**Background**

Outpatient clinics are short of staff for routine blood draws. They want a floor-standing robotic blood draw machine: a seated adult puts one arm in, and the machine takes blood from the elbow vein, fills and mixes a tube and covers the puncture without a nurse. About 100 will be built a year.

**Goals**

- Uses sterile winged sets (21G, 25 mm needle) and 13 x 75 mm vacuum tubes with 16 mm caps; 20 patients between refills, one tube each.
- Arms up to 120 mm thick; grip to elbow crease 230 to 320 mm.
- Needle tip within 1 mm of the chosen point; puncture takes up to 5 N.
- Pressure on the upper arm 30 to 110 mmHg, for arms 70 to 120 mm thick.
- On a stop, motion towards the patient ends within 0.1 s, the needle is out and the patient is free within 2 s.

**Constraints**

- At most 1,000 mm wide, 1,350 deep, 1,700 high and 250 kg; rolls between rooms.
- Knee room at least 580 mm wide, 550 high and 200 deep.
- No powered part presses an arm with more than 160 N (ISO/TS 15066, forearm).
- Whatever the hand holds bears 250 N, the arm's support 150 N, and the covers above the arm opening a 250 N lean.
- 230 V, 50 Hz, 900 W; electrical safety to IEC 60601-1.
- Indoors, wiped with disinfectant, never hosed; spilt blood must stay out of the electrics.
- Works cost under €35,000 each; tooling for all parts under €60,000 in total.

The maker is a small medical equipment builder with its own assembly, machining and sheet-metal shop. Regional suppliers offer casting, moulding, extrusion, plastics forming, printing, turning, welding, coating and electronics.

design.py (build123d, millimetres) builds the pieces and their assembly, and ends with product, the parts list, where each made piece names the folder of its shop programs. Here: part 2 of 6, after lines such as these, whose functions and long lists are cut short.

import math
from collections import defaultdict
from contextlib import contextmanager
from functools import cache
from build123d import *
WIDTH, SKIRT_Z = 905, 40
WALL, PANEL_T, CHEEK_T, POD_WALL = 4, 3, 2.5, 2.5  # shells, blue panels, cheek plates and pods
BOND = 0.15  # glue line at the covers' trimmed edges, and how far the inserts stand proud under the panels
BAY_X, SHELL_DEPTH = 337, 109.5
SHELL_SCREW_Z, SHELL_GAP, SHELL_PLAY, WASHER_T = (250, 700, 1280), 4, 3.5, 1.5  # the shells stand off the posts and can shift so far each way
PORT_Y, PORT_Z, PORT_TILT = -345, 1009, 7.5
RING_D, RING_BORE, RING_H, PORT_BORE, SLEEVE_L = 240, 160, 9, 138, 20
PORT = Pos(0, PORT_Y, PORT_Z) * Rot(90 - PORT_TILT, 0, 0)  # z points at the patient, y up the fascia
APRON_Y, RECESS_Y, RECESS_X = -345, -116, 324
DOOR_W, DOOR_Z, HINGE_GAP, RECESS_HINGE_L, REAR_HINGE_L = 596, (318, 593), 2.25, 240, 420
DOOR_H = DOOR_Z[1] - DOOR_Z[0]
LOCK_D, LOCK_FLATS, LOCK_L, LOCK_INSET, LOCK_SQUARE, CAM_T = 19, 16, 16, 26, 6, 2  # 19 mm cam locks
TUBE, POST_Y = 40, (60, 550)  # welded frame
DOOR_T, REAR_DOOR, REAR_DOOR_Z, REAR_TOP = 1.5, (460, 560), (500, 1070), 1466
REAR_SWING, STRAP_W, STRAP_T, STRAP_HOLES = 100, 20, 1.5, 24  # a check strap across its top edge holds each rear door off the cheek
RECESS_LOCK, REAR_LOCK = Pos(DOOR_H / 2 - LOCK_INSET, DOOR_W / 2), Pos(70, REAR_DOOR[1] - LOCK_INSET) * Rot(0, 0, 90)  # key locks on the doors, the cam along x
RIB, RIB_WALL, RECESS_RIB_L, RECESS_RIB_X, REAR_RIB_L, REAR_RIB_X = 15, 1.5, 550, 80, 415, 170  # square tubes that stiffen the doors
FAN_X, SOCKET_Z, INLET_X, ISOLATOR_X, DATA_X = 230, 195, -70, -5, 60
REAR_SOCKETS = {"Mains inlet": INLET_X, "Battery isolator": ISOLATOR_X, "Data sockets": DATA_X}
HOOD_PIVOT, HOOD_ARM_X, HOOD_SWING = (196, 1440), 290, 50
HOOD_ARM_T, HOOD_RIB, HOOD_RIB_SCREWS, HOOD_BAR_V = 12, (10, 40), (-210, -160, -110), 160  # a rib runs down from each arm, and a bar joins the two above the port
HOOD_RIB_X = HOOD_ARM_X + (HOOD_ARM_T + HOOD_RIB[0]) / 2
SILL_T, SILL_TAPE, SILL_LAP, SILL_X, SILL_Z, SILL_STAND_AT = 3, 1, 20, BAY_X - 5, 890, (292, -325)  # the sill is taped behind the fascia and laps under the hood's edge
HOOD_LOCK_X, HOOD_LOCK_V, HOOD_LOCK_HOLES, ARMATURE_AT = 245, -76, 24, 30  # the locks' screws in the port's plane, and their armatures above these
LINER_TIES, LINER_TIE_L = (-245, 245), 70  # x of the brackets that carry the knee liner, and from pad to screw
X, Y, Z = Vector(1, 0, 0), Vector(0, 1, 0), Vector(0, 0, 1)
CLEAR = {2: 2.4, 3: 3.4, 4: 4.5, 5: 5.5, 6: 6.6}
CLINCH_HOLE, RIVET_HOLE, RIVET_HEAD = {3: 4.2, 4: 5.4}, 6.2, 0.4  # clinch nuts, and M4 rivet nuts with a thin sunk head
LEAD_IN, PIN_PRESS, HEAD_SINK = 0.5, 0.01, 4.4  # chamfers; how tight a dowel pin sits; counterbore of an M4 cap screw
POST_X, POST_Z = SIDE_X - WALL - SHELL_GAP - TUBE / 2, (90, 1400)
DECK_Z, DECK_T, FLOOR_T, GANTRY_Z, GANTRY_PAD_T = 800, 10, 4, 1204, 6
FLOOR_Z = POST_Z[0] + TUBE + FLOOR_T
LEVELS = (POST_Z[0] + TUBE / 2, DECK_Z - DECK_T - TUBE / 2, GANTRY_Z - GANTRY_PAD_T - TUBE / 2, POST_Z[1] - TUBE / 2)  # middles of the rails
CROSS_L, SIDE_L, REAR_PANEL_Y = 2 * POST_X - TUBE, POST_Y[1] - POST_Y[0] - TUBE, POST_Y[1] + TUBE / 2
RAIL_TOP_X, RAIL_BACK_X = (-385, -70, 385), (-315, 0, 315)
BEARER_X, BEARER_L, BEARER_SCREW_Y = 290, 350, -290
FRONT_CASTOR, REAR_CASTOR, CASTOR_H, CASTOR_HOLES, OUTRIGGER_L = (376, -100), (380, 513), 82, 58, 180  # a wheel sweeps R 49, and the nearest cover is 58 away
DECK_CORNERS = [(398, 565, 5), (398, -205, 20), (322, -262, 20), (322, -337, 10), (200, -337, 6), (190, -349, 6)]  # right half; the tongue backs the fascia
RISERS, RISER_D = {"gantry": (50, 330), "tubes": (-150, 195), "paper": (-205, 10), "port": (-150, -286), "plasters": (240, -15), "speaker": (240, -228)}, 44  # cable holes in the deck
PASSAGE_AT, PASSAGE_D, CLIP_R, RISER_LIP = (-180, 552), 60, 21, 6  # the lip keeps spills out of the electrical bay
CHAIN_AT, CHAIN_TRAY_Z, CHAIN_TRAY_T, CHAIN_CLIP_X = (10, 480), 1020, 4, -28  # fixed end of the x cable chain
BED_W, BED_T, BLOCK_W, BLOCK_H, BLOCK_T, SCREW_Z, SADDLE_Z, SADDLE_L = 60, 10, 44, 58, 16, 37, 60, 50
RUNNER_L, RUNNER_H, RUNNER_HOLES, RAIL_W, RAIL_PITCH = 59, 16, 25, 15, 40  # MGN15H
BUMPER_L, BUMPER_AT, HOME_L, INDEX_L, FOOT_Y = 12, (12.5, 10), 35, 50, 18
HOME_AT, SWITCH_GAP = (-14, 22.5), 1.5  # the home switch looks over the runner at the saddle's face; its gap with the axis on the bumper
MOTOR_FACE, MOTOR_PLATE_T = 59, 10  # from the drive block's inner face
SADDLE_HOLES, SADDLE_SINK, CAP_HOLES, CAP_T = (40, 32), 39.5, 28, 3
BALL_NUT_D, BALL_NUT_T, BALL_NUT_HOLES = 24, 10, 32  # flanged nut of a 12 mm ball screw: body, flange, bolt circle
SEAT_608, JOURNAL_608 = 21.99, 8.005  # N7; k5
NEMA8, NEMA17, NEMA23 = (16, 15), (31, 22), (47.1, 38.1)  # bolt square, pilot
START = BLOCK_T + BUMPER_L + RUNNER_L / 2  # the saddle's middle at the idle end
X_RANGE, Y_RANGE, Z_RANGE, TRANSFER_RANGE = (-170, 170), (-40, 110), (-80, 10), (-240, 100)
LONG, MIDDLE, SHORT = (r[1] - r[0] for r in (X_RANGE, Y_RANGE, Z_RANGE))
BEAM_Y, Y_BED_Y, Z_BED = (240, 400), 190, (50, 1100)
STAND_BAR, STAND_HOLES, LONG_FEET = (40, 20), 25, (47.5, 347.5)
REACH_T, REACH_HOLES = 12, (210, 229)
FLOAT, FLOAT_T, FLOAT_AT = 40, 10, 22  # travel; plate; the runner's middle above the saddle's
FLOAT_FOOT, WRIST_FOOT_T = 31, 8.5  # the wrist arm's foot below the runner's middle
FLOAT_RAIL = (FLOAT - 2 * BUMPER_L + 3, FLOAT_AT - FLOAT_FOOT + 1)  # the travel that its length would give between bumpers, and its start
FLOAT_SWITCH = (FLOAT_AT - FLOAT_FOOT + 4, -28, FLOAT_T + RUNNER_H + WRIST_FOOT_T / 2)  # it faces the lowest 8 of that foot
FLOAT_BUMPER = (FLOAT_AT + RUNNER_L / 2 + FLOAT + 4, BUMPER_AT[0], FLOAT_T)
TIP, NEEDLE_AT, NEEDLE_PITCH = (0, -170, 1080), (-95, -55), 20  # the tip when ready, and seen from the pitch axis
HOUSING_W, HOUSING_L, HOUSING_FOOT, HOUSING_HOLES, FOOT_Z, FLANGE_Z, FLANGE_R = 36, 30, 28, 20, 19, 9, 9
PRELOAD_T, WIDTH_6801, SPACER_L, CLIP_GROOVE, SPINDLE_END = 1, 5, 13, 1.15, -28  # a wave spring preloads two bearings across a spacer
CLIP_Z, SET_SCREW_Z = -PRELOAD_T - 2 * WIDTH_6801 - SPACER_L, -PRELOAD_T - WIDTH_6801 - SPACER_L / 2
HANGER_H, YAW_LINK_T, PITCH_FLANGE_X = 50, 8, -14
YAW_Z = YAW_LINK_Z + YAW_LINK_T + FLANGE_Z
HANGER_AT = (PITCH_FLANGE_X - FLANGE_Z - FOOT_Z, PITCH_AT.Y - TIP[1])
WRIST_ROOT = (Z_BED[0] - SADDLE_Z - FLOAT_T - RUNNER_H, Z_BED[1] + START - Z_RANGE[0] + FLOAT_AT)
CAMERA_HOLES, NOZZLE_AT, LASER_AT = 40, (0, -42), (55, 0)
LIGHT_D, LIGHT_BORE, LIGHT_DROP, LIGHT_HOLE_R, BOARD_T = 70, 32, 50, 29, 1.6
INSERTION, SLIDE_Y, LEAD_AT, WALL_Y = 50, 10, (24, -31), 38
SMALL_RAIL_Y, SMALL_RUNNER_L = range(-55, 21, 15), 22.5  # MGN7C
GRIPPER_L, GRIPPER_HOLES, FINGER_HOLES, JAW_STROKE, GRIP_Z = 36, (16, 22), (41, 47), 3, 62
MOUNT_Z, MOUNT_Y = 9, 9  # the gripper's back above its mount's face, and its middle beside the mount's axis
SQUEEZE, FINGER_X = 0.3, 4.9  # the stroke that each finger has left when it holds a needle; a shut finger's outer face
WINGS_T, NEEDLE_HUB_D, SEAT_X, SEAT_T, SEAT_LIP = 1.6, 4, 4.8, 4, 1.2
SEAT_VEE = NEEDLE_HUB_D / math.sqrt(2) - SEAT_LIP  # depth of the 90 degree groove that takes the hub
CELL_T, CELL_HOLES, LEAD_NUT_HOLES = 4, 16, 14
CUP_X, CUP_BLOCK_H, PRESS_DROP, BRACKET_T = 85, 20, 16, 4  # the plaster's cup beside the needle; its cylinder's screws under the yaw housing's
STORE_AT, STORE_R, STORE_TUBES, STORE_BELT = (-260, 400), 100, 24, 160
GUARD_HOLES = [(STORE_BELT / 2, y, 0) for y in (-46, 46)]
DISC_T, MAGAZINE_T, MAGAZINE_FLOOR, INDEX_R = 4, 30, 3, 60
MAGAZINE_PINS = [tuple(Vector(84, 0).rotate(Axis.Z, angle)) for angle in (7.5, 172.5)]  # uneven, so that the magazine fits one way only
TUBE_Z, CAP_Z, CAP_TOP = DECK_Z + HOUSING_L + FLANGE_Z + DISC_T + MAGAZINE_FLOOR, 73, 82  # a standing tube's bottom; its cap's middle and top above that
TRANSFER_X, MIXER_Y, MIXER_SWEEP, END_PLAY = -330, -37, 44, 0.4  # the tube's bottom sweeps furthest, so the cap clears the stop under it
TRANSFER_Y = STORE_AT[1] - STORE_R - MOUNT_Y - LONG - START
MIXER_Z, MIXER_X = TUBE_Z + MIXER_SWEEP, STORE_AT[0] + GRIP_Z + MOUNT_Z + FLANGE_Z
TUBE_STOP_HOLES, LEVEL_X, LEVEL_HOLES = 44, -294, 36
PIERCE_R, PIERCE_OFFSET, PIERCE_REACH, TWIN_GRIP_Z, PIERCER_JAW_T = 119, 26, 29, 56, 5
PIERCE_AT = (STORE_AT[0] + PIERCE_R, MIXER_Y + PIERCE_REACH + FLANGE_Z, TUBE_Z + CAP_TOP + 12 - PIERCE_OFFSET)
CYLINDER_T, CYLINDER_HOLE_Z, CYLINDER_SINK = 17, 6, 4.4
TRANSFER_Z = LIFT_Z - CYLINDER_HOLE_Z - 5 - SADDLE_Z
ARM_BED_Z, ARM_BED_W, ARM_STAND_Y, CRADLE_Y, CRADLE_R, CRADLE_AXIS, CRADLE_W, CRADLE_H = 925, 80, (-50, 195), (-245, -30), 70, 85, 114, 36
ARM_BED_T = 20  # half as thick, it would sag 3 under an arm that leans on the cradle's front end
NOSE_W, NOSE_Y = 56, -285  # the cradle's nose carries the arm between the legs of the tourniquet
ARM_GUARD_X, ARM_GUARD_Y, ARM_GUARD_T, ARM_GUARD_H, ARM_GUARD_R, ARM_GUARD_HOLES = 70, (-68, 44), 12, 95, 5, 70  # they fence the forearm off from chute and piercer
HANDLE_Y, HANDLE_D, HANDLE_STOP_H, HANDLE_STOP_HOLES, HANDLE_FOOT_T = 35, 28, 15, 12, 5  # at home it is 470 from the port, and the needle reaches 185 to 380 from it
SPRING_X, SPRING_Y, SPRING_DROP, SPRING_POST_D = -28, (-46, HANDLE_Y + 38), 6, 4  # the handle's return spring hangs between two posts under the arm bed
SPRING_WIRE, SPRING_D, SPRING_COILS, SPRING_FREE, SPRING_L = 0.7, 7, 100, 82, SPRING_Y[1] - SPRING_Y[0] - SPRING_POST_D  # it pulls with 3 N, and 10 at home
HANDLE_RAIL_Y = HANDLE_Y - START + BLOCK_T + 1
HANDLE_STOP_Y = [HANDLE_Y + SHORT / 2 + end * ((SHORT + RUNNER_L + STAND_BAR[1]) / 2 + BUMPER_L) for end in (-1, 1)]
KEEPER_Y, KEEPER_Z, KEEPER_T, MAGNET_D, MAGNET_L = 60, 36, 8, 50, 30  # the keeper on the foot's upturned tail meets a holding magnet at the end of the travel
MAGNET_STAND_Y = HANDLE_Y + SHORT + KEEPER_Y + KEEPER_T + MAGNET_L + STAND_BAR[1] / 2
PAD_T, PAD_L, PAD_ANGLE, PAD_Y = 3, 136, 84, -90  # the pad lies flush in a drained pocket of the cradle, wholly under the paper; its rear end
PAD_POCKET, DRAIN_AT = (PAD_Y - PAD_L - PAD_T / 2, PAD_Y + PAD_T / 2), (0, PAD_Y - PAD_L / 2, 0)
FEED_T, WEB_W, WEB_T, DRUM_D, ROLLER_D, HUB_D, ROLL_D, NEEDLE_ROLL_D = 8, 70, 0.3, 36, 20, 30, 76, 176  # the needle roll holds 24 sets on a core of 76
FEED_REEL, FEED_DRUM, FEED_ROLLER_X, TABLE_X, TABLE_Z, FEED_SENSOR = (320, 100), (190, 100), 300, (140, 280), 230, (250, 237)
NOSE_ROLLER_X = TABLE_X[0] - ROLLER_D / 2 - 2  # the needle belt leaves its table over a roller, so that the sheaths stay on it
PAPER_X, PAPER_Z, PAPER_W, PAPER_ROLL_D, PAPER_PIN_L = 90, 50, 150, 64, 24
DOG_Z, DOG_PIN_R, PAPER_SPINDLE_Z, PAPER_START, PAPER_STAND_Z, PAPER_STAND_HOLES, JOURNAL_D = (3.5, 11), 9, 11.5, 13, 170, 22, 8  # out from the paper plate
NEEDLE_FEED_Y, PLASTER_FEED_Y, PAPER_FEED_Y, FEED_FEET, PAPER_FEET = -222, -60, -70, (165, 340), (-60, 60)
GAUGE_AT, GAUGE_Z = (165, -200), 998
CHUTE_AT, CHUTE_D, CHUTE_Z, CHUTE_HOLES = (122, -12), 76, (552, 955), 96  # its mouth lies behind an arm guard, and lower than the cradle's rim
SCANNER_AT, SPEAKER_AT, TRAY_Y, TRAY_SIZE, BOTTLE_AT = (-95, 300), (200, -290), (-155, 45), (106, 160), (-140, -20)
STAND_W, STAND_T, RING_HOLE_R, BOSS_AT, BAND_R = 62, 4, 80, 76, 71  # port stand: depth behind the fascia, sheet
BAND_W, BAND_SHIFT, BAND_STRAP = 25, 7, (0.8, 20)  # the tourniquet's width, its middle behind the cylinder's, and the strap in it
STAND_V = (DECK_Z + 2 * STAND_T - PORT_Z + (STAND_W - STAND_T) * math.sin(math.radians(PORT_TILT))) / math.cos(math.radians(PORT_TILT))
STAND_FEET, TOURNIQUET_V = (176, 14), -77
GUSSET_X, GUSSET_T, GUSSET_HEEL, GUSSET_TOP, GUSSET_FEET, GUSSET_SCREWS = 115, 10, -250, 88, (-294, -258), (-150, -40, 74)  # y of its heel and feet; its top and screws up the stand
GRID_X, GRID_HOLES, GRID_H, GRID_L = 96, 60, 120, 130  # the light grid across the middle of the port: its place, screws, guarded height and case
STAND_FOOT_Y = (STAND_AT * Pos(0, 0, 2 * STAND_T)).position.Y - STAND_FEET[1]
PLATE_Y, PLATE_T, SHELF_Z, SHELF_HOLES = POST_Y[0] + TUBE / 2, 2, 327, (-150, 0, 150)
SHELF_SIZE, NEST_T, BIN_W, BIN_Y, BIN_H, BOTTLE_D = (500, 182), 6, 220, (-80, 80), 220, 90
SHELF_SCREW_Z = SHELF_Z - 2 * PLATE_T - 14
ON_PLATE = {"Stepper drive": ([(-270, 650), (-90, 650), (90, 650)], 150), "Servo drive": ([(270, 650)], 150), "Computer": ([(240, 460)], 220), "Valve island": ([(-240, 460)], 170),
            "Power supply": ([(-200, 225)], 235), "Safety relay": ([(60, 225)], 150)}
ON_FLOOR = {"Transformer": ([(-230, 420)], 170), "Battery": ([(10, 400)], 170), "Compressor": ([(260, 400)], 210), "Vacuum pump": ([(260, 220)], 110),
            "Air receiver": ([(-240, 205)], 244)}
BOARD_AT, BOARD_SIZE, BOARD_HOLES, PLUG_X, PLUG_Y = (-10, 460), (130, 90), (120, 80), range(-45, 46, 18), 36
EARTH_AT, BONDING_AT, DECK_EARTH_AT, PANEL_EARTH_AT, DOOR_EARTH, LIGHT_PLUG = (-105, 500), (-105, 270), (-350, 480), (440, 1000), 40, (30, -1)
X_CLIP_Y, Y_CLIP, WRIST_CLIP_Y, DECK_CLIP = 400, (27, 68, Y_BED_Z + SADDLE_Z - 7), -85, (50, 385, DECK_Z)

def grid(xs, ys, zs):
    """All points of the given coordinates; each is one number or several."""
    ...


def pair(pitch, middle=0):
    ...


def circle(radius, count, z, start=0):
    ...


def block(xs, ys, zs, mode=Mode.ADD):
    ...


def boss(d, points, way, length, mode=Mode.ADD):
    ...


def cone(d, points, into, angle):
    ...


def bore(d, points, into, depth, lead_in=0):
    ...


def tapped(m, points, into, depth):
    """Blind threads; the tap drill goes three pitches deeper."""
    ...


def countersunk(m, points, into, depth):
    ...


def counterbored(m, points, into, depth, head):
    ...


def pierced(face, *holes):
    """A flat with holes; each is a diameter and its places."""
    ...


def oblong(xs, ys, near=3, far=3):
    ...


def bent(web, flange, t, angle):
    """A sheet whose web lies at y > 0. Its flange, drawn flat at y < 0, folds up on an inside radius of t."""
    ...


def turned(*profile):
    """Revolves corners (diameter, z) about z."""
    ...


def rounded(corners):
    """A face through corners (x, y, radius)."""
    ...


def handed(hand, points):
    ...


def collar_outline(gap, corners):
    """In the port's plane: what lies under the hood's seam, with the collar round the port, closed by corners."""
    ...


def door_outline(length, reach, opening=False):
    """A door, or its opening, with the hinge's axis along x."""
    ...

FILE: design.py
def make_hood_bar():
    """Bonded on edge behind the hood, from rib to rib"""
    with BuildPart() as bar:
        with BuildSketch():
            Rectangle(2 * (HOOD_RIB_X - BOND) - HOOD_RIB[0], HOOD_RIB[1], align=(Align.CENTER, Align.MIN))
        extrude(amount=HOOD_RIB[0] / 2, both=True)
    return bar.part


SILL_FACE = -WALL - SILL_TAPE
SILL_V = (SILL_Z + 2 * SILL_T - PORT_Z + (2 * SILL_T - SILL_FACE) * math.sin(math.radians(PORT_TILT))) / math.cos(math.radians(PORT_TILT))
SILL_AT = Pos(0, SILL_V, SILL_FACE) * Rot(0, 180, 0)  # where its bend begins, seen from the port
SILL_SCREW_X = [x for middle in pair(2 * SILL_STAND_AT[0]) for x in pair(STAND_HOLES, middle)]
HOOD_LOCK_SCREW_X = [x for middle in pair(2 * HOOD_LOCK_X) for x in pair(HOOD_LOCK_HOLES, middle)]


def hood_sill_flats():
    outline = collar_outline(SILL_LAP, [(-SILL_X, SILL_V, 0), (SILL_X, SILL_V, 0)]).split(Plane((0, SILL_V, 0), z_dir=Y))
    web = pierced(outline, (RING_BORE + 4, [(0, 0)]), (18, grid(pair(2 * BOSS_AT), pair(2 * BOSS_AT), 0)), (CLEAR[4], grid(HOOD_LOCK_SCREW_X, HOOD_LOCK_V, 0)))
    reach = SILL_STAND_AT[1] - (PORT * SILL_AT * Pos(0, 0, 2 * SILL_T)).position.Y
    slots = [Pos(x, -reach) * oblong(pair(CLEAR[4]), pair(8), 2, 2) for x in SILL_SCREW_X]
    return Pos(0, -SILL_V) * web, (oblong(pair(2 * SILL_X), (0, -reach - 12), 0, 4) - slots).face(), SILL_T, 90 + PORT_TILT


def make_hood_sill():
    """An angle across the whole front, on a stand at each end: it carries the fascia's wings, and the hood shuts on it"""
    with BuildPart() as sill:
        add(bent(*hood_sill_flats()))
        countersunk(4, grid(HOOD_LOCK_SCREW_X, HOOD_LOCK_V - SILL_V, 0), Z, SILL_T)
    return sill.part


def lock_hole(at):
    with BuildSketch(mode=Mode.PRIVATE) as hole:
        Circle(LOCK_D / 2 + 0.15)
        Rectangle(2 * LOCK_D, LOCK_FLATS + 0.3, mode=Mode.INTERSECT)
    return at * hole.face()


def make_recess_door():
    with BuildPart() as door:
        with BuildSketch():
            add(door_outline(DOOR_H, DOOR_W))
            add(lock_hole(RECESS_LOCK), mode=Mode.SUBTRACT)
        extrude(amount=DOOR_T, dir=-Z)
    return door.part


def make_rear_door():
    with BuildPart() as door:
        with BuildSketch():
            add(pierced(door_outline(*REAR_DOOR), (CLEAR[4], [(0, REAR_DOOR[1] - 40), ((REAR_DOOR[0] - STRAP_HOLES) / 2, REAR_DOOR[1] / 2)])))
            add(lock_hole(REAR_LOCK), mode=Mode.SUBTRACT)
            with Locations((-REAR_RIB_X / 2, REAR_DOOR[1] / 2)), GridLocations(14, 110, 6, 3):
                SlotOverall(90, 5, rotation=90, mode=Mode.SUBTRACT)
        extrude(amount=DOOR_T, dir=-Z)
    return door.part


def door_rib(length):
    """Along x, with a vent for welding."""
    with BuildPart() as rib:
        with BuildSketch(Plane.YZ):
            RectangleRounded(RIB, RIB, 2 * RIB_WALL)
            RectangleRounded(RIB - 2 * RIB_WALL, RIB - 2 * RIB_WALL, RIB_WALL, mode=Mode.SUBTRACT)
        extrude(amount=length / 2, both=True)
        bore(4.5, [(0, 0, -RIB / 2)], Z, 3)
    return rib.part


def make_recess_door_rib():
    return door_rib(RECESS_RIB_L)


def make_rear_door_rib():
    return door_rib(REAR_RIB_L)


SOCKET_SCREWS = [p for x in REAR_SOCKETS.values() for p in grid(pair(40, x), SOCKET_Z, 0)]


def make_rear_panel():
    """Seen from inside the cabinet."""
    with BuildPart() as panel:
        with BuildSketch():
            add(pierced(oblong(pair(2 * BAY_X - 1), (SKIRT_Z, REAR_TOP)), (CLEAR[4], grid(RAIL_BACK_X, (LEVELS[0], LEVELS[1], LEVELS[3]), 0)),
                        (CLEAR[4], [p for x in pair(2 * FAN_X) for p in grid(pair(82.5, x), pair(82.5, SOCKET_Z), 0)]),  # 92 mm fans
                        (CLEAR[4], [(0, z + (REAR_DOOR[0] + STRAP_HOLES) / 2) for z in REAR_DOOR_Z]),
                        (CLINCH_HOLE[3], SOCKET_SCREWS)))
            for z in REAR_DOOR_Z:
                add(Pos(-REAR_DOOR[1] / 2, z) * Rot(0, 0, -90) * door_outline(*REAR_DOOR, opening=True), mode=Mode.SUBTRACT)
            with Locations(grid(pair(2 * FAN_X), SOCKET_Z, 0)), GridLocations(1, 9, 1, 8):
                SlotOverall(68, 5, mode=Mode.SUBTRACT)
            with Locations(grid(REAR_SOCKETS.values(), SOCKET_Z, 0)):
                RectangleRounded(29, 49, 1.5, mode=Mode.SUBTRACT)  # IEC 60320 C14 inlet module
        extrude(amount=DOOR_T, dir=-Z)
    return panel.part


# ---------------------------------------------------------------- frame
TUBES = {  # length, then the rivet nuts in its top and in its back
    "Post": (POST_Z[1] - POST_Z[0], grid([z - sum(POST_Z) / 2 for z in SHELL_SCREW_Z], 0, TUBE / 2), []),
    "Side rail": (SIDE_L, [], []),
    "Cross rail": (CROSS_L, grid(RAIL_TOP_X, 0, TUBE / 2), grid(RAIL_BACK_X, TUBE / 2, 0)),
    "Gantry beam": (CROSS_L, [], []),
    "Outrigger": (OUTRIGGER_L, [], []),
    "Hinge rail": (CROSS_L, grid(pair(2 * (HOOD_ARM_X - 44)), pair(20), TUBE / 2), []),
    "Deck bearer": (BEARER_L, [(BEARER_SCREW_Y - POST_Y[0] + (TUBE + BEARER_L) / 2, 0, TUBE / 2)], []),
}


def square_tube(length, top, back):
    """40 x 40 x 2 along x, with a vent for welding."""
    with BuildPart() as tube:
        with BuildSketch(Plane.YZ):
            RectangleRounded(TUBE, TUBE, 4)
            RectangleRounded(TUBE - 4, TUBE - 4, 2, mode=Mode.SUBTRACT)
        extrude(amount=length / 2, both=True)
        bore(4.5, [(length / 2 - 60, 0, -TUBE / 2)], Z, 3)
        for points, into in ((top, -Z), (back, -Y)):
            if points:
                bore(RIVET_HOLE, points, into, 3, RIVET_HEAD)
    return tube.part


def make_post():
    return square_tube(*TUBES["Post"])


def make_side_rail():
    return square_tube(*TUBES["Side rail"])


def make_cross_rail():
    return square_tube(*TUBES["Cross rail"])


def make_gantry_beam():
    with BuildPart() as beam:
        add(square_tube(*TUBES["Gantry beam"]))
        bore(CLEAR[5], grid([x - START + X_RANGE[0] for x in LONG_FEET], pair(STAND_HOLES), TUBE / 2), -Z, 3)  # room for the tap under the pad
    return beam.part


def make_gantry_pad():
    """Both pads are faced and tapped in one set-up after welding: the datum of the two x guides."""
    with BuildPart() as pad:
        extrude(oblong((BLOCK_T, drive_x(LONG)), pair(TUBE - 4)), amount=GANTRY_PAD_T)
        bore(4, BED_FEET[LONG], Z, GANTRY_PAD_T)
    return pad.part


def make_outrigger():
    return square_tube(*TUBES["Outrigger"])


def make_hinge_rail():
    return square_tube(*TUBES["Hinge rail"])


def make_deck_bearer():
    return square_tube(*TUBES["Deck bearer"])


def make_castor_plate():
    with BuildPart() as plate:
        extrude(oblong(pair(84), pair(84), 6, 6), amount=POST_Z[0] - CASTOR_H)
        bore(6, grid(pair(CASTOR_HOLES), pair(CASTOR_HOLES), 0), Z, POST_Z[0] - CASTOR_H)
    return plate.part


def unit_screws(table):
    return [(x, y, 0) for spots, pitch in table.values() for middle, y in spots for x in pair(pitch, middle)]


def make_floor():
    with BuildPart() as floor:
        extrude(oblong(pair(CROSS_L - 12), (-60, 565), 8, 8), amount=FLOOR_T)
        bore(CLEAR[4], grid(RAIL_TOP_X, POST_Y, 0), Z, FLOOR_T)
        bore(4, unit_screws(ON_FLOOR) + grid(RAIL_BACK_X, PLATE_Y + 2 * PLATE_T + 14, 0) + [(*EARTH_AT, 0), (*BONDING_AT, 0)], Z, FLOOR_T)
        bore(4, grid(LINER_TIES, RECESS_Y + WALL + BOND + LINER_TIE_L, 0), Z, FLOOR_T)
    return floor.part


BOARD_SCREWS = grid(pair(BOARD_HOLES[0], -BOARD_AT[0]), pair(BOARD_HOLES[1], BOARD_AT[1]), 0)


def electrical_plate_flats():
    z0 = FLOOR_Z + 2 * PLATE_T
    web = pierced(oblong(pair(760), (z0, LEVELS[1] + 14), 0, 5), (CLEAR[4], grid(RAIL_BACK_X, LEVELS[1], 0)),
                  (CLINCH_HOLE[4], handed(-1, unit_screws(ON_PLATE)) + grid(SHELF_HOLES, SHELF_SCREW_Z, 0)),
                  (CLINCH_HOLE[3], BOARD_SCREWS), (PASSAGE_D, handed(-1, [PASSAGE_AT])))
    return Pos(0, -z0) * web, pierced(oblong(pair(760), (0, -26), 0, 5), (CLEAR[4], grid(RAIL_BACK_X, -14, 0))), PLATE_T, 90


def make_electrical_plate():
    return bent(*electrical_plate_flats())


def shelf_flats():
    return oblong(pair(SHELF_SIZE[0]), (0, SHELF_SIZE[1]), 0, 8), pierced(oblong(pair(SHELF_SIZE[0]), (0, -60), 0, 5), (CLEAR[4], grid(SHELF_HOLES, -14, 0))), PLATE_T, 90


def make_shelf():
    return bent(*shelf_flats())


def make_shelf_nest():
    """Keeps the bottle in its place, and the sharps bin under the chute."""
    rear = PLATE_Y - 2 * PLATE_T
    with BuildPart() as nest:
        with BuildSketch():
            add(pierced(oblong(pair(SHELF_SIZE[0]), (rear - SHELF_SIZE[1], rear), 8, 3), (BOTTLE_D + 2, [BOTTLE_AT])))
            add(oblong(pair(BIN_W + 3, CHUTE_AT[0]), (-150, CHUTE_AT[1] + BIN_Y[1] + 1), 3, 12), mode=Mode.SUBTRACT)
        extrude(amount=NEST_T, dir=Z)
    return nest.part


STANDS = [  # piece, x, y, turn
    *[("Transfer stand", TRANSFER_X, TRANSFER_Y + x, 0) for x in LONG_FEET], *[("Cradle stand", 0, y, 0) for y in ARM_STAND_Y], ("Gauge stand", *GAUGE_AT, 90),
    ("Mixer stand", MIXER_X + FOOT_Z, MIXER_Y - HOUSING_FOOT - STAND_BAR[1] / 2, 0), ("Piercer stand", PIERCE_AT[0] + HOUSING_FOOT + STAND_BAR[1] / 2, PIERCE_AT[1] + FOOT_Z, 90),
    ("Chain stand", *CHAIN_AT, 0), *[("Sill stand", x, SILL_STAND_AT[1], 0) for x in pair(2 * SILL_STAND_AT[0])],
]


def make_deck():
    motor = (STORE_AT[0] + STORE_BELT, STORE_AT[1])
    under = [tuple(Vector(x, y) + Vector(s, 0).rotate(Axis.Z, turn)) for _, x, y, turn in STANDS for s in pair(STAND_HOLES)]
    under += grid(FEED_FEET, PLASTER_FEED_Y + FEED_T / 2, 0) + handed(-1, grid(FEED_FEET, NEEDLE_FEED_Y - FEED_T / 2, 0)) + grid(PAPER_FEET, PAPER_FEED_Y + FEED_T / 2, 0)
    under += grid(STORE_AT[0], pair(TUBE_STOP_HOLES, MIXER_Y), 0) + grid(pair(2 * GUSSET_X), GUSSET_FEET, 0)
    under += grid([x for middle in pair(2 * PAPER_X) for x in pair(PAPER_STAND_HOLES, middle)], PAPER_FEED_Y - PAPER_STAND_Z - FEED_T / 2, 0)
    with BuildPart() as deck:
        with BuildSketch():
            add(pierced(
                rounded([*DECK_CORNERS, *handed(-1, DECK_CORNERS[::-1])]),
                (CLEAR[4], under + grid(RAIL_TOP_X, POST_Y, 0) + grid(pair(2 * BEARER_X), BEARER_SCREW_Y, 0)),
                (4, grid(pair(NEMA23[0], motor[0]), pair(NEMA23[0], motor[1]), 0) + grid(pair(CHUTE_HOLES, CHUTE_AT[0]), CHUTE_AT[1], 0) + grid(pair(STAND_FEET[0]), STAND_FOOT_Y, 0)
                 + grid(pair(56, SCANNER_AT[0]), SCANNER_AT[1], 0) + grid(pair(76, SPEAKER_AT[0]), SPEAKER_AT[1], 0)
                 + [(STORE_AT[0] + x, STORE_AT[1] + y) for x, y, _ in GUARD_HOLES] + grid(LEVEL_X, pair(LEVEL_HOLES, MIXER_Y), 0) + [DECK_EARTH_AT, DECK_CLIP]
                 + grid(LINER_TIES, APRON_Y + WALL + BOND + LINER_TIE_L, 0)),
                (3, grid(pair(CAP_HOLES, STORE_AT[0]), pair(CAP_HOLES, STORE_AT[1]), 0)), (8, [(STORE_AT[0], STORE_AT[1] + INDEX_R)]),
                (20, [STORE_AT]), (CHUTE_D + 2, [CHUTE_AT]), (62, [SPEAKER_AT]), (RISER_D, RISERS.values()),
                (NEMA23[1] + 1.4, [motor])))  # NEMA 23 face; the motor shifts on its screws to tension the belt
            add(oblong(pair(168), (-316, -283 + BAND_SHIFT)), mode=Mode.SUBTRACT)  # the tourniquet's yoke dips through
        extrude(amount=DECK_T, dir=Z)
    return deck.part


def stand(height, side=False):
    """side: a spindle housing is screwed to its flank, with its axis at that height."""
    with BuildPart() as bar:
        block(*map(pair, STAND_BAR), (0, height + side * HOUSING_W / 2))
        tapped(4, grid(pair(STAND_HOLES), 0, 0), Z, 12)
        if side:
            bore(CLEAR[4], grid(0, -STAND_BAR[1] / 2, pair(HOUSING_HOLES, height)), Y, STAND_BAR[1])
        else:
            tapped(4, grid(pair(STAND_HOLES), 0, height), -Z, 12)
    return bar.part


def make_transfer_stand():
    return stand(TRANSFER_Z - BED_T - DECK_Z)


def make_cradle_stand():
    return stand(ARM_BED_Z - ARM_BED_T - DECK_Z)

def make_gauge_stand():
    return stand(GAUGE_Z - DECK_Z)


def make_piercer_stand():
    return stand(PIERCE_AT[2] - DECK_Z, side=True)


def make_mixer_stand():
    return stand(MIXER_Z - DECK_Z, side=True)


def make_chain_stand():
    return stand(CHAIN_TRAY_Z - DECK_Z)


def make_sill_stand():
    return stand(SILL_Z - DECK_Z)


def make_chain_tray():
    """Carries the lower run of the x cable chain."""
    with BuildPart() as tray:
        extrude(pierced(oblong((-220, STAND_BAR[0] / 2), pair(40), 5, 5), (CLEAR[4], grid(pair(STAND_HOLES), 0, 0)), (4, [(CHAIN_CLIP_X, 0)])), amount=CHAIN_TRAY_T)
    return tray.part


# ---------------------------------------------------------------- linear modules
def drive_x(travel):
    """The drive block's inner face."""
    return BLOCK_T + travel + RUNNER_L + 2 * BUMPER_L


def rail_length(travel):
    return drive_x(travel) - BLOCK_T - 2


def rail_holes(travel, start=0):
    count = (rail_length(travel) - 10) // RAIL_PITCH
    return [start + rail_length(travel) / 2 + RAIL_PITCH * (k - count / 2) for k in range(count + 1)]


def block_feet(travel):
    return grid((BLOCK_T / 2, drive_x(travel) + BLOCK_T / 2, drive_x(travel) + MOTOR_FACE - MOTOR_PLATE_T / 2), pair(2 * FOOT_Y), -BED_T)


BED_FEET = {
    LONG: grid(LONG_FEET, pair(STAND_HOLES), 0),
    MIDDLE: grid([x for y in BEAM_Y for x in pair(SADDLE_HOLES[1], y - Y_BED_Y)], pair(SADDLE_HOLES[0]), 0),
    SHORT: grid(REACH_HOLES, pair(SADDLE_HOLES[0]), 0),
}


def datum_pins(travel):
    """The rail is pushed against the first two, and the bearing blocks and the motor plate against one each."""
    blocks = (BLOCK_T / 4, drive_x(travel) + BLOCK_T / 4, drive_x(travel) + MOTOR_FACE - MOTOR_PLATE_T + 1)
    return grid((BLOCK_T + 8, drive_x(travel) - 8), (RAIL_W + 3) / 2, 0) + grid(blocks, (BLOCK_W + 3) / 2, 0)


def bed(travel):
    with BuildPart() as plate:
        extrude(oblong((0, drive_x(travel) + MOTOR_FACE + 3), pair(BED_W)), amount=BED_T, dir=-Z)
        bore(3, grid(rail_holes(travel, BLOCK_T + 1), 0, 0), -Z, BED_T)
        bore(3 - PIN_PRESS, datum_pins(travel), -Z, BED_T)
        counterbored(4, block_feet(travel), Z, BED_T, HEAD_SINK)
        counterbored(4, BED_FEET[travel], -Z, BED_T, HEAD_SINK)
    return plate.part


def make_long_bed():
    return bed(LONG)


def make_middle_bed():
    with BuildPart() as plate:
        add(bed(MIDDLE))
        bore(4, [(CHAIN_AT[1] - Y_BED_Y, 0, 0)], -Z, BED_T)  # for the x cable chain
        tapped(4, [(X_CLIP_Y - Y_BED_Y, -BED_W / 2, -BED_T / 2)], Y, 8)
    return plate.part


def make_short_bed():
    return bed(SHORT)


def screw_support():
    """The ball screw runs along z; the face z = 0 looks at the saddle. The seat takes 608 bearings."""
    extrude(oblong(pair(BLOCK_W), (-SCREW_Z, BLOCK_H - SCREW_Z), 0, 4), amount=BLOCK_T, dir=-Z)
    bore(SEAT_608, [(0, 0, 0)], -Z, 14, LEAD_IN)
    bore(19, [(0, 0, 0)], -Z, BLOCK_T)
    bore(3, [(BUMPER_AT[0], BUMPER_AT[1] - SCREW_Z, 0)], -Z, BLOCK_T)
    tapped(4, grid(pair(2 * FOOT_Y), -SCREW_Z, -BLOCK_T / 2), Y, 8)


def make_bearing_block():
    with BuildPart() as housing:
        screw_support()
        bore(3, grid(pair(CAP_HOLES), pair(CAP_HOLES), 0), -Z, BLOCK_T)
    return housing.part


def make_idle_block():
    with BuildPart() as housing:
        screw_support()
        bore(8, [(HOME_AT[0], HOME_AT[1] - SCREW_Z, 0)], -Z, BLOCK_T)
    return housing.part


def make_bearing_cap():
    with BuildPart() as cap:
        extrude(pierced(oblong(pair(HOUSING_W), pair(HOUSING_W)), (19, [(0, 0)]), (CLEAR[3], grid(pair(CAP_HOLES), pair(CAP_HOLES), 0))), amount=CAP_T)
    return cap.part


def make_motor_plate():
    with BuildPart() as plate:
        extrude(oblong(pair(BLOCK_W), (-SCREW_Z, BLOCK_H - SCREW_Z), 0, 4), amount=MOTOR_PLATE_T)
        bore(NEMA17[1] + 0.1, [(0, 0, 0)], Z, MOTOR_PLATE_T, LEAD_IN)  # NEMA 17 face
        bore(CLEAR[3], grid(pair(NEMA17[0]), pair(NEMA17[0]), 0), Z, MOTOR_PLATE_T)
        tapped(4, grid(pair(2 * FOOT_Y), -SCREW_Z, MOTOR_PLATE_T / 2), Y, 8)
    return plate.part


def make_saddle():
    """Stands on the rail's runner, holds the ball nut and carries the next axis."""
    with BuildPart() as saddle:
        extrude(Pos(0, 0, RUNNER_H) * oblong(pair(SADDLE_L), pair(BLOCK_W)), amount=SADDLE_Z - RUNNER_H)
        bore(BALL_NUT_D + 0.1, [(SADDLE_L / 2, 0, SCREW_Z)], -X, SADDLE_L, LEAD_IN)
        tapped(4, grid(SADDLE_L / 2, 0, pair(BALL_NUT_HOLES, SCREW_Z)), -X, 11)
        counterbored(3, grid(pair(RUNNER_HOLES), pair(RUNNER_HOLES), SADDLE_Z), -Z, SADDLE_Z, SADDLE_SINK)
        tapped(4, grid(pair(SADDLE_HOLES[0]), pair(SADDLE_HOLES[1]), SADDLE_Z), -Z, 10)
    return saddle.part


def make_reach_arm():
    """From the Y saddle forward to the Z bed; x points to the rear."""
    nose = Z_BED[0] + BED_T - (Y_BED_Y + START - Y_RANGE[0])
    top = GANTRY_Z + 2 * (BED_T + SADDLE_Z)
    with BuildPart() as arm:
        extrude(oblong((nose, SADDLE_L / 2 + 3), pair(54)), amount=REACH_T)
        extrude(oblong((nose, nose + 16), pair(54)), amount=42, dir=-Z)
        countersunk(4, grid(pair(SADDLE_HOLES[0]), pair(SADDLE_HOLES[1]), REACH_T), -Z, REACH_T)
        tapped(4, grid(nose, pair(SADDLE_HOLES[0]), [Z_BED[1] + z - top for z in REACH_HOLES]), X, 9)
        tapped(4, [(nose + Y_CLIP[1] - Z_BED[0] - BED_T, -Y_CLIP[0], Y_CLIP[2] - top)], Y, 8)
    return arm.part


def make_lift_bracket():
    reach = STORE_AT[0] - CYLINDER_T / 2 - TRANSFER_X
    with BuildPart() as bracket:
        extrude(oblong(pair(SADDLE_L + 4), (-reach, BLOCK_W / 2 + 2)), amount=10)
        countersunk(4, grid(pair(SADDLE_HOLES[0]), pair(SADDLE_HOLES[1]), 10), -Z, 10)
        tapped(4, grid(pair(STAND_HOLES), -reach, 5), Y, 10)
    return bracket.part


# ---------------------------------------------------------------- wrist and needle head but for the jaws
def make_float_plate():
    """On the Z saddle, with x up. The wrist arm rests on its ledge; the switch in its side wall sees the arm's foot leave."""
    ledge, (x, y, z) = FLOAT_AT - FLOAT_FOOT, FLOAT_SWITCH
    with BuildPart() as plate:
        extrude(oblong((-27, FLOAT_BUMPER[0] + 6), (y, -y)), amount=FLOAT_T)
        block(pair(18, x), (y, y + 8), (0, z + 6.5))
        block((-27, ledge), pair(16), (0, FLOAT_T + RUNNER_H + 6))
        counterbored(4, grid(*map(pair, SADDLE_HOLES), FLOAT_T), -Z, FLOAT_T, HEAD_SINK)
        bore(3, grid(rail_holes(*FLOAT_RAIL), 0, FLOAT_T) + [FLOAT_BUMPER], -Z, FLOAT_T)
        bore(8, [FLOAT_SWITCH], Y, 8)
    return plate.part


def make_wrist_arm():
    """From the float runner to the yaw housing: x runs up, z forward."""
    reach, rise = WRIST_ROOT[0] - TIP[1] - HOUSING_FOOT - BRACKET_T, YAW_Z + FOOT_Z - WRIST_ROOT[1]
    with BuildPart() as arm:
        with BuildSketch(Plane.XZ):
            add(rounded([(-FLOAT_FOOT, 0, 0), (18, 0, 0), (18, 22, 0), (rise - 9, 30, 6), (rise - 9, reach - 8, 5.5), (rise + 8, reach - 8, 0), (rise + 8, reach, 0), (rise - 21, reach, 3),
                         (rise - 21, 26, 20), (-18, WRIST_FOOT_T, 12), (-FLOAT_FOOT, WRIST_FOOT_T, 0)]))
        extrude(amount=HOUSING_W / 2, both=True)
        for side in (-1, 1):
            block((-FLOAT_FOOT, rise + 10), (side * 9, side * HOUSING_W), (WRIST_FOOT_T, reach - 8), Mode.SUBTRACT)
        bore(CLEAR[3], grid(pair(RUNNER_HOLES), pair(RUNNER_HOLES), 0), Z, WRIST_FOOT_T)
        bore(CLEAR[4], grid(rise, pair(HOUSING_HOLES), reach), -Z, 8)
        tapped(4, [(rise - 9, 0, WRIST_ROOT[0] - WRIST_CLIP_Y)], -X, 7)
    return arm.part


def make_spindle_housing():
    """Two 6801 bearings, H7, at its front (z = 0); the gearmotor on its back; its foot toward +y."""
    with BuildPart() as housing:
        extrude(oblong(pair(HOUSING_W), (-HOUSING_W / 2, HOUSING_FOOT)), amount=HOUSING_L, dir=-Z)
        bore(21, [(0, 0, 0)], -Z, -CLIP_Z, LEAD_IN)
        bore(19.5, [(0, 0, 0)], -Z, HOUSING_L)
        bore(CLEAR[3], grid(pair(CAP_HOLES), pair(CAP_HOLES), 0), -Z, HOUSING_L)
        bore(5.5, [(0, -HOUSING_W / 2, SET_SCREW_Z)], Y, 12)  # for the set screw's key
        tapped(4, grid(pair(HOUSING_HOLES), HOUSING_FOOT, -FOOT_Z), -Y, 11.5)
    return housing.part


def spindle(*tail):
    """Pilot, flange, journal (m5) and the groove of a DIN 6799 clip, then the tail's corners."""
    turned((0, FLANGE_Z + 2), (7, FLANGE_Z + 2), (7.95, FLANGE_Z + 1.5), (7.95, FLANGE_Z), (25, FLANGE_Z), (26, FLANGE_Z - 0.5), (26, 4), (14, 4), (14, -PRELOAD_T),
           (12.01, -PRELOAD_T), (12.01, CLIP_Z), (9, CLIP_Z), (9, CLIP_Z - CLIP_GROOVE), (11.9, CLIP_Z - CLIP_GROOVE), *tail)
    bore(3, circle(FLANGE_R, 4, FLANGE_Z), -Z, 5)


def make_spindle():
    with BuildPart() as shaft:
        spindle((11.9, SPINDLE_END + LEAD_IN), (10.9, SPINDLE_END), (0, SPINDLE_END))
        bore(6.05, [(0, 0, SPINDLE_END)], Z, 21)
        cone(6.05, [(0, 0, SPINDLE_END + 21)], Z, 118)
        bore(3, [(0, -6, SET_SCREW_Z)], Y, 5)
    return shaft.part


def make_bearing_spacer():
    with BuildPart() as spacer:
        turned((12.1, 0), (14.8, 0), (14.8, SPACER_L), (12.1, SPACER_L))
        bore(CLEAR[4], [(0, 0, SPACER_L / 2)], -Y, 8)  # the set screw passes through
    return spacer.part


def make_store_spindle():
    with BuildPart() as shaft:
        spindle((11.9, -42), (9.98, -42), (9.98, -59.5), (9, -60), (0, -60))
    return shaft.part


def make_hanger():
    with BuildPart() as hanger:
        with BuildSketch():
            add(oblong(pair(34), (0, HANGER_H), 1, 1))
            add(oblong(pair(10), (10, HANGER_H - 10), 4.5, 4.5), mode=Mode.SUBTRACT)
        extrude(amount=9, both=True)
        bore(CLEAR[4], grid(pair(HOUSING_HOLES), 0, 0), Y, HANGER_H)
    return hanger.part


def make_yaw_link():
    x, y = HANGER_AT
    with BuildPart() as link:
        extrude(rounded([(-12, -50, 8), (12, -50, 8), (64, -10, 8), (64, 10, 8), (x + 22, 46, 20), (x + 10, y + 18, 4), (x - 10, y + 18, 4), (x - 10, -16, 20)]), amount=YAW_LINK_T)
        bore(8.05, [(0, 0, YAW_LINK_T)], -Z, YAW_LINK_T, LEAD_IN)
        countersunk(3, circle(FLANGE_R, 4, 0), Z, YAW_LINK_T)
        bore(CLEAR[4], grid(x, pair(HOUSING_HOLES, y), 0), Z, YAW_LINK_T)
        bore(3, grid(pair(CAMERA_HOLES), 0, 0) + circle(LIGHT_HOLE_R, 3, 0, 90), Z, YAW_LINK_T)
        bore(5, [(*NOZZLE_AT, 0), (*LASER_AT, 0)], Z, YAW_LINK_T)
    return link.part


PITCH_HOLES = [(PITCH_FLANGE_X + 6, y, z) for y, z, _ in circle(FLANGE_R, 4, 0, -NEEDLE_PITCH)]
SLIDE_STOPS = grid(-6.5, (SLIDE_Y + SMALL_RUNNER_L / 2 + 1.5, SLIDE_Y - INSERTION - SMALL_RUNNER_L / 2 - 1.5), -14)


def make_pitch_link():
    """About the pitch axis, x; the needle points to -y."""
    x0 = PITCH_FLANGE_X
    with BuildPart() as link:
        extrude(Pos(0, 0, -20) * rounded([(x0, -62, 3), (9, -62, 3), (9, 0, 10), (37, 26, 6), (37, WALL_Y, 0), (x0, WALL_Y, 0)]), amount=6)
        block((x0, x0 + 6), pair(28), (-14, 14))
        block((11, 37), (WALL_Y - 5, WALL_Y), (-43, -20))
        bore(8.05, [(x0, 0, 0)], X, 6, LEAD_IN)
        bore(CLEAR[3], PITCH_HOLES, -X, 6)
        bore(NEMA8[1] + 0.2, [(LEAD_AT[0], WALL_Y, LEAD_AT[1])], -Y, 5)  # NEMA 8 face
        bore(CLEAR[2], grid(pair(NEMA8[0], LEAD_AT[0]), WALL_Y, pair(NEMA8[0], LEAD_AT[1])), -Y, 5)
        bore(2, grid(0, SMALL_RAIL_Y, -20), Z, 6)
        bore(3 - PIN_PRESS, SLIDE_STOPS, -Z, 6)
    return link.part


def make_needle_slide():
    with BuildPart() as slide:
        extrude(Pos(0, 0, -33) * rounded([(-12, -16, 2), (13, -16, 2), (13, 4, 3.5), (35, 4, 0), (35, 16, 0), (9, 16, 3.5), (9, 22, 1), (-12, 22, 2)]), amount=5)
        block((13, 35), (4, 16), (-39, -23))
        bore(8.2, [(LEAD_AT[0], 16, LEAD_AT[1])], -Y, 12)
        bore(2, grid(pair(CELL_HOLES, LEAD_AT[0]), 16, LEAD_AT[1]), -Y, 12)
        counterbored(2, grid(pair(12), pair(8, SLIDE_Y), -33), Z, 5, 2)
        bore(3, grid(pair(GRIPPER_HOLES[0]), 14 - GRIPPER_HOLES[1], -33), Z, 5)
    return slide.part


def needle_jaw(hand):
    """On the gripper's finger: cranked down to a tip that pinches the folded wings in a step, whose shoulder takes the thrust."""
    inner, finger = SQUEEZE + 0.05, FINGER_X + SQUEEZE
    with BuildPart() as jaw:
        with BuildSketch(Plane.YZ.offset(hand * inner)):
            add(rounded([(4, 37, 1), (4, 56, 4), (-8, 68, 4), (-8, 81, 0), (-14, 81, 0), (-14, 64, 3), (-4, 53, 4), (-4, 37, 1)]))
        extrude(amount=hand * (finger + 4 - inner))
        block((0, hand * finger), (-20, 10), (30, 50.5), Mode.SUBTRACT)
        for span in ((55, 63), (68.95, 82)):  # a relief along the parting, and the wings' step
            block((0, hand * WINGS_T / 2), (-20, 10), span, Mode.SUBTRACT)
        bore(CLEAR[2], grid(hand * finger, 0, FINGER_HOLES), X * hand, 4)
        countersunk(2, [(hand * SEAT_X, -8, 76)], -Y, 6)
    return jaw.part


def make_right_jaw():
    return needle_jaw(1)


def make_left_jaw():
    return needle_jaw(-1)


def make_needle_seat():
    """Under each jaw's tip: the two grooves centre the needle's hub and keep it from tilting."""
    lip = SEAT_LIP - SEAT_X
    with BuildPart() as seat:
        extrude(oblong((lip, 4.4), pair(10), 0.5, 0.5), amount=SEAT_T)
        bore(2, [(0, 0, 0)], Z, SEAT_T)
        with BuildSketch(Plane.XZ):
            Polygon((lip, SEAT_T / 2 - SEAT_VEE), (lip + SEAT_VEE, SEAT_T / 2), (lip, SEAT_T / 2 + SEAT_VEE), align=None)
        extrude(amount=5, both=True, mode=Mode.SUBTRACT)
    return seat.part


def make_light_board():
    with BuildPart() as board:
        boss(LIGHT_D, [(0, 0, 0)], Z, BOARD_T)
        bore(LIGHT_BORE, [(0, 0, 0)], Z, BOARD_T)
        bore(3.2, circle(LIGHT_HOLE_R, 3, 0, 90), Z, BOARD_T)
    return board.part


def make_power_board():
    with BuildPart() as board:
        block(pair(BOARD_SIZE[0]), pair(BOARD_SIZE[1]), (0, BOARD_T))
        bore(3.2, grid(pair(BOARD_HOLES[0]), pair(BOARD_HOLES[1]), 0), Z, BOARD_T)
    return board.part


# ---------------------------------------------------------------- tube handling
def make_store_disc():
    with BuildPart() as disc:
        boss(2 * STORE_R + 26, [(0, 0, 0)], Z, DISC_T)
        bore(8.05, [(0, 0, 0)], Z, DISC_T, LEAD_IN)
        bore(CLEAR[3], circle(FLANGE_R, 4, 0), Z, DISC_T)
        bore(5 - PIN_PRESS, MAGAZINE_PINS, Z, DISC_T)
        bore(14, [(0, INDEX_R, 0)], Z, DISC_T)  # the index mark
    return disc.part


def make_tube_magazine():
    """Each filled tube returns to its pocket. The ring lifts off its pins with all of them, and leaves by the upper rear door."""
    with BuildPart() as ring:
        turned((150, 0), (2 * STORE_R + 26, 0), (2 * STORE_R + 26, MAGAZINE_T), (150, MAGAZINE_T))
        bore(13.5, circle(STORE_R, STORE_TUBES, MAGAZINE_T), -Z, MAGAZINE_T - MAGAZINE_FLOOR, 1)  # 13 x 75 tubes
        bore(5.2, MAGAZINE_PINS, Z, MAGAZINE_T)
    return ring.part


def make_belt_guard():
    """Hangs under the deck; z points down from it."""
    with BuildPart() as guard:
        extrude(oblong((-39, STORE_BELT + 39), pair(78), 36, 20), amount=25)
        fillet(guard.edges().group_by(Axis.Z)[-1], 3)
        extrude(pierced(oblong(pair(20, STORE_BELT / 2), pair(106), 5, 5), (CLEAR[4], GUARD_HOLES)), amount=3)
        extrude(oblong((-37, STORE_BELT + 37), pair(74), 34, 18), amount=23, mode=Mode.SUBTRACT)
    return guard.part


def make_gripper_mount():
    with BuildPart() as mount:
        block(pair(26), (-13, MOUNT_Y + 11), (0, 5))
        block(pair(26), (MOUNT_Y + 6, MOUNT_Y + 11), (5, 37))
        bore(8.05, [(0, 0, 0)], Z, 5, LEAD_IN)
        bore(CLEAR[3], circle(FLANGE_R, 4, 0), Z, 5)
        bore(3, grid(pair(GRIPPER_HOLES[0]), MOUNT_Y + 11, MOUNT_Z + GRIPPER_HOLES[1]), -Y, 5)
    return mount.part


def make_tube_jaw():
    with BuildPart() as jaw:
        with BuildSketch(Plane.YZ.offset(4.9)):
            add(oblong(pair(12), (37, GRIP_Z + 8), 1, 2))
        extrude(amount=7.1)
        block((0, 9), pair(14), (51, 80), Mode.SUBTRACT)
        bore(CLEAR[2], grid(12, 0, FINGER_HOLES), -X, 8)
    return jaw.part


def make_stripper_jaw():
    """The mixer's front jaw. Its lip reaches over the cap and holds the tube down while the twin needle is drawn out."""
    lip, (z0, z1) = CAP_TOP - MIXER_SWEEP + MOUNT_Y + END_PLAY, pair(9, GRIP_Z)
    with BuildPart() as jaw:
        with BuildSketch(Plane.YZ.offset(FINGER_X)):
            add(rounded([(-6, 37, 1), (6, 37, 1), (6, z0, 3.5), (lip + 2.5, z0, 0), (lip + 2.5, z1, 0), (14, z1, 6), (7, GRIP_Z + 8, 2), (-6, GRIP_Z + 8, 2)]))
        extrude(amount=12 - FINGER_X)
        block((0, 5.5), (-7, 60), (51, 80), Mode.SUBTRACT)
        block((0, 9), (-7, lip), (51, 80), Mode.SUBTRACT)
        bore(CLEAR[2], grid(12, 0, FINGER_HOLES), -X, 8)
    return jaw.part


def jaw_pad(t):
    with BuildPart() as pad:
        extrude(oblong(pair(12), pair(14), 2, 2), amount=t)
    return pad.part


def make_cap_pad():
    return jaw_pad(1.5)


def make_tube_pad():
    return jaw_pad(3)


PIERCER_PIVOT = PIERCE_OFFSET - 6 - 2 * BRACKET_T  # from the bend of its arm


def piercer_arm_flats():
    """x runs out from the pivot; the gripper lies on the flange."""
    x = PIERCE_R - TWIN_GRIP_Z + GRIPPER_HOLES[1]
    outline = rounded([(-15, -PIERCER_PIVOT - 2, 8), (x - 35, -PIERCER_PIVOT - 2, 0), (x - 25, -PIERCER_PIVOT, 0), (x + 14, -PIERCER_PIVOT, 0), (x + 14, 14, 8), (-15, 14, 8)])
    web = Pos(0, PIERCER_PIVOT) * pierced(outline, (8.05, [(0, 0)]), (CLEAR[3], circle(FLANGE_R, 4, 0)))
    reach = PIERCE_REACH - 2 * BRACKET_T
    return web, pierced(oblong(pair(28, x), (0, -reach - 14), 0, 3), (3, grid(x, pair(GRIPPER_HOLES[0], -reach), 0))), BRACKET_T, 90


def make_piercer_arm():
    return bent(*piercer_arm_flats())


def make_piercer_jaw():
    """Lies between the twin needle's collars. The tapped port meets the lip of the hub's suction channel."""
    with BuildPart() as jaw:
        extrude(pierced(oblong(pair(12), (37, TWIN_GRIP_Z + 4), 1, 2), (CLEAR[2], grid(0, FINGER_HOLES, 0)), (3, [(0, TWIN_GRIP_Z)])), amount=PIERCER_JAW_T)
    return jaw.part


def make_tube_stop():
    """Its anvil takes the piercer's thrust off the mixer's jaws, and the sump round it what a tube could spill."""
    top = TUBE_Z - END_PLAY - DECK_Z
    with BuildPart() as stop:
        extrude(oblong(pair(40), pair(70), 8, 8), amount=top)
        extrude(Pos(0, 0, top) * pierced(oblong(pair(34), pair(64), 5, 5), (12, [(0, 0)])), amount=18, dir=-Z, mode=Mode.SUBTRACT)
        tapped(4, grid(0, pair(TUBE_STOP_HOLES), 0), Z, 12)
    return stop.part


# ---------------------------------------------------------------- arm rest, tourniquet, feeders
def port_stand_flats():
    span = pair(2 * GUSSET_X + GUSSET_T + 8)
    web = pierced(oblong(span, (STAND_V, 96), 0, 8), (PORT_BORE + 4, [(0, 0)]), (CLEAR[4], circle(RING_HOLE_R, 3, 0, 90) + grid(pair(2 * BOSS_AT), pair(2 * BOSS_AT), 0)),
                  (CLEAR[4], grid(pair(2 * GUSSET_X), GUSSET_SCREWS, 0) + grid(pair(2 * GRID_X), pair(GRID_HOLES), 0)),
                  (4, grid(pair(STAND_HOLES), TOURNIQUET_V - CYLINDER_HOLE_Z, 0)))
    return Pos(0, -STAND_V) * web, pierced(oblong(span, (0, -22), 0, 4), (CLEAR[4], grid(pair(STAND_FEET[0]), -STAND_FEET[1], 0))), STAND_T, 90 - PORT_TILT


def make_port_stand():
    return bent(*port_stand_flats())


def make_port_gusset():
    """Between the deck and the back of the port stand; x points to the rear from the port, and y up from the deck."""
    up, rear = Y.rotate(Axis.Z, -PORT_TILT), X.rotate(Axis.Z, -PORT_TILT)
    middle = Y * (PORT_Z - DECK_Z) + rear * (STAND_W + STAND_T)
    toe, top = middle - up * (middle.Y / up.Y), middle + up * GUSSET_TOP
    with BuildPart() as gusset:
        extrude(rounded([(toe.X, 0, 2), (GUSSET_HEEL - PORT_Y, 0, 2), (GUSSET_HEEL - PORT_Y, top.Y, 8), (top.X, top.Y, 2)]), amount=GUSSET_T / 2, both=True)
        tapped(4, grid([y - PORT_Y for y in GUSSET_FEET], 0, 0), Y, 12)
        tapped(4, [tuple(middle + up * v) for v in GUSSET_SCREWS], rear, 10)
    return gusset.part


def make_tourniquet_yoke():
    with BuildPart() as yoke:
        extrude(oblong(pair(2 * BAND_R + 16), (-8, 8 + BAND_SHIFT), 5, 5), amount=4)
        countersunk(3, grid(pair(2 * FLANGE_R), 0, 4), -Z, 4)
        countersunk(4, grid(pair(2 * BAND_R), BAND_SHIFT, 4), -Z, 4)
    return yoke.part


CRADLE_HOLES = grid(pair(60), (CRADLE_Y[0] + 10, CRADLE_Y[1] - 45), 0)
ARM_GUARD_SCREW_Y = pair(ARM_GUARD_HOLES, sum(ARM_GUARD_Y) / 2)
HANDLE_BUMPERS = grid(pair(2 * BUMPER_AT[0]), STAND_BAR[1] / 2, BUMPER_AT[1])


def make_arm_bed():
    side, wing, (front, rear) = ARM_BED_W / 2, ARM_GUARD_X + ARM_GUARD_T / 2 + 2, ARM_GUARD_Y
    half = [(side, CRADLE_Y[0], 6), (side, front, 6), (wing, front, 6), (wing, rear, 6), (side, rear, 6), (side, MAGNET_STAND_Y + 12, 6)]
    with BuildPart() as plate:
        with BuildSketch():
            add(rounded([*half, *handed(-1, half[::-1])]))
            with Locations((SPRING_X, SPRING_Y[1] + SHORT / 2)):
                SlotCenterToCenter(SHORT + 2, 7.5, rotation=90, mode=Mode.SUBTRACT)
        extrude(amount=ARM_BED_T, dir=-Z)
        countersunk(4, grid(pair(STAND_HOLES), ARM_STAND_Y, 0), -Z, ARM_BED_T)
        bore(CLEAR[4], CRADLE_HOLES + grid(pair(STAND_HOLES), MAGNET_STAND_Y, 0) + grid(pair(2 * ARM_GUARD_X), ARM_GUARD_SCREW_Y, 0), -Z, ARM_BED_T)
        tapped(3, grid(0, rail_holes(SHORT, HANDLE_RAIL_Y), 0), -Z, 9)
        tapped(4, grid(pair(HANDLE_STOP_HOLES), HANDLE_STOP_Y, 0), -Z, 12)
        tapped(4, [(SPRING_X, SPRING_Y[0], -ARM_BED_T)], Z, 8)
        bore(16, [DRAIN_AT], -Z, ARM_BED_T)
    return plate.part


def make_arm_guard():
    """Stands on a wing of the arm bed, with x to the rear; every edge that an arm can meet is round."""
    front, rear = ARM_GUARD_Y
    with BuildPart() as guard:
        extrude(oblong((front, rear), (0, ARM_GUARD_H), 0, 20), amount=ARM_GUARD_T / 2, both=True)
        fillet([e for e in guard.edges() if abs(e.center().Z) > 1 and e.center().Y > 1], ARM_GUARD_R)
        tapped(4, grid(ARM_GUARD_SCREW_Y, 0, 0), Y, 12)
    return guard.part


def make_handle_spring():
    return make_ring(SPRING_D - 2 * SPRING_WIRE, SPRING_D, SPRING_L)


def make_handle_stop():
    with BuildPart() as stop:
        block(*map(pair, STAND_BAR), (0, HANDLE_STOP_H))
        countersunk(4, grid(pair(HANDLE_STOP_HOLES), 0, HANDLE_STOP_H), -Z, HANDLE_STOP_H)
        tapped(3, HANDLE_BUMPERS, -Y, 8)
    return stop.part


def make_cradle():
    half = [(NOSE_W / 2, NOSE_Y, 8), (NOSE_W / 2, CRADLE_Y[0], 9), (CRADLE_W / 2, CRADLE_Y[0], 8), (CRADLE_W / 2, CRADLE_Y[1], 4)]
    with BuildPart() as cradle:
        extrude(rounded([*half, *handed(-1, half[::-1])]), amount=CRADLE_H)
        bore(2 * CRADLE_R, [(0, NOSE_Y, CRADLE_AXIS)], Y, CRADLE_Y[1] - NOSE_Y)
        with BuildSketch(Plane.XY.offset(CRADLE_AXIS)):
            add(rounded([(0, PAD_POCKET[0], 0), (CRADLE_R + PAD_T, PAD_POCKET[0], PAD_T), (CRADLE_R + PAD_T, PAD_POCKET[1], PAD_T), (0, PAD_POCKET[1], 0)]))
        revolve(axis=Axis((0, 0, CRADLE_AXIS), Y), mode=Mode.SUBTRACT)
        tapped(4, CRADLE_HOLES, Z, 12)
        bore(6.5, [DRAIN_AT], Z, CRADLE_H)
    return cradle.part


def make_cradle_pad():
    with BuildPart() as pad:
        with BuildSketch(Plane.XZ):
            Rectangle(PAD_L, PAD_T, align=Align.MIN)
        revolve(axis=Axis((0, 0, CRADLE_R + PAD_T), (1, 0, 0)), revolution_arc=PAD_ANGLE)
    return pad.part


def handle_foot_flats():
    y, top, span = KEEPER_Y - 2 * HANDLE_FOOT_T, KEEPER_Z + MAGNET_D / 2 + 1 - 2 * HANDLE_FOOT_T, pair(14 - 2 * SPRING_X)
    web = pierced(oblong(span, (0, y + 22), 0, 12), (CLEAR[3], grid(pair(RUNNER_HOLES), pair(RUNNER_HOLES, y), 0)), (4, [(-SPRING_X, y + HANDLE_Y - SPRING_Y[1])]))
    return web, pierced(oblong(span, (0, -top), 0, 12), (CLEAR[4], [(0, 2 * HANDLE_FOOT_T - KEEPER_Z)])), HANDLE_FOOT_T, 90


def make_handle_foot():
    with BuildPart() as foot:
        add(bent(*handle_foot_flats()))
        countersunk(6, [(0, KEEPER_Y - 2 * HANDLE_FOOT_T, 0)], Z, HANDLE_FOOT_T)
    return foot.part


def make_magnet_stand():
    with BuildPart() as bar:
        block(*map(pair, STAND_BAR), (0, RUNNER_H + KEEPER_Z + MAGNET_D / 2))
        tapped(4, grid(pair(STAND_HOLES), 0, 0), Z, 12)
        bore(CLEAR[5], [(0, -STAND_BAR[1] / 2, RUNNER_H + KEEPER_Z)], Y, STAND_BAR[1])
    return bar.part


def make_handle():
    with BuildPart() as grip:
        boss(HANDLE_D, [(0, 0, 0)], Z, 100)
        fillet(grip.edges().sort_by(Axis.Z)[-1], 8)
        tapped(6, [(0, 0, 0)], Z, 13)
    return grip.part


def feed_plate(outline, reel, drum, feet, axle=6):
    extrude(outline, amount=FEED_T, dir=-Z)
    bore(axle, [(*reel, 0)], -Z, FEED_T)
    bore(NEMA17[1] + 0.4, [(*drum, 0)], -Z, FEED_T)  # NEMA 17 face
    bore(CLEAR[3], grid(pair(NEMA17[0], drum[0]), pair(NEMA17[0], drum[1]), 0), -Z, FEED_T)
    tapped(4, grid(feet, 0, -FEED_T / 2), Y, 12)


TABLE_HOLES = grid(pair(90, sum(TABLE_X) / 2), TABLE_Z - 14, 0)
FEED_ROLLER, NOSE_ROLLER = ((x, TABLE_Z - ROLLER_D / 2) for x in (FEED_ROLLER_X, NOSE_ROLLER_X))
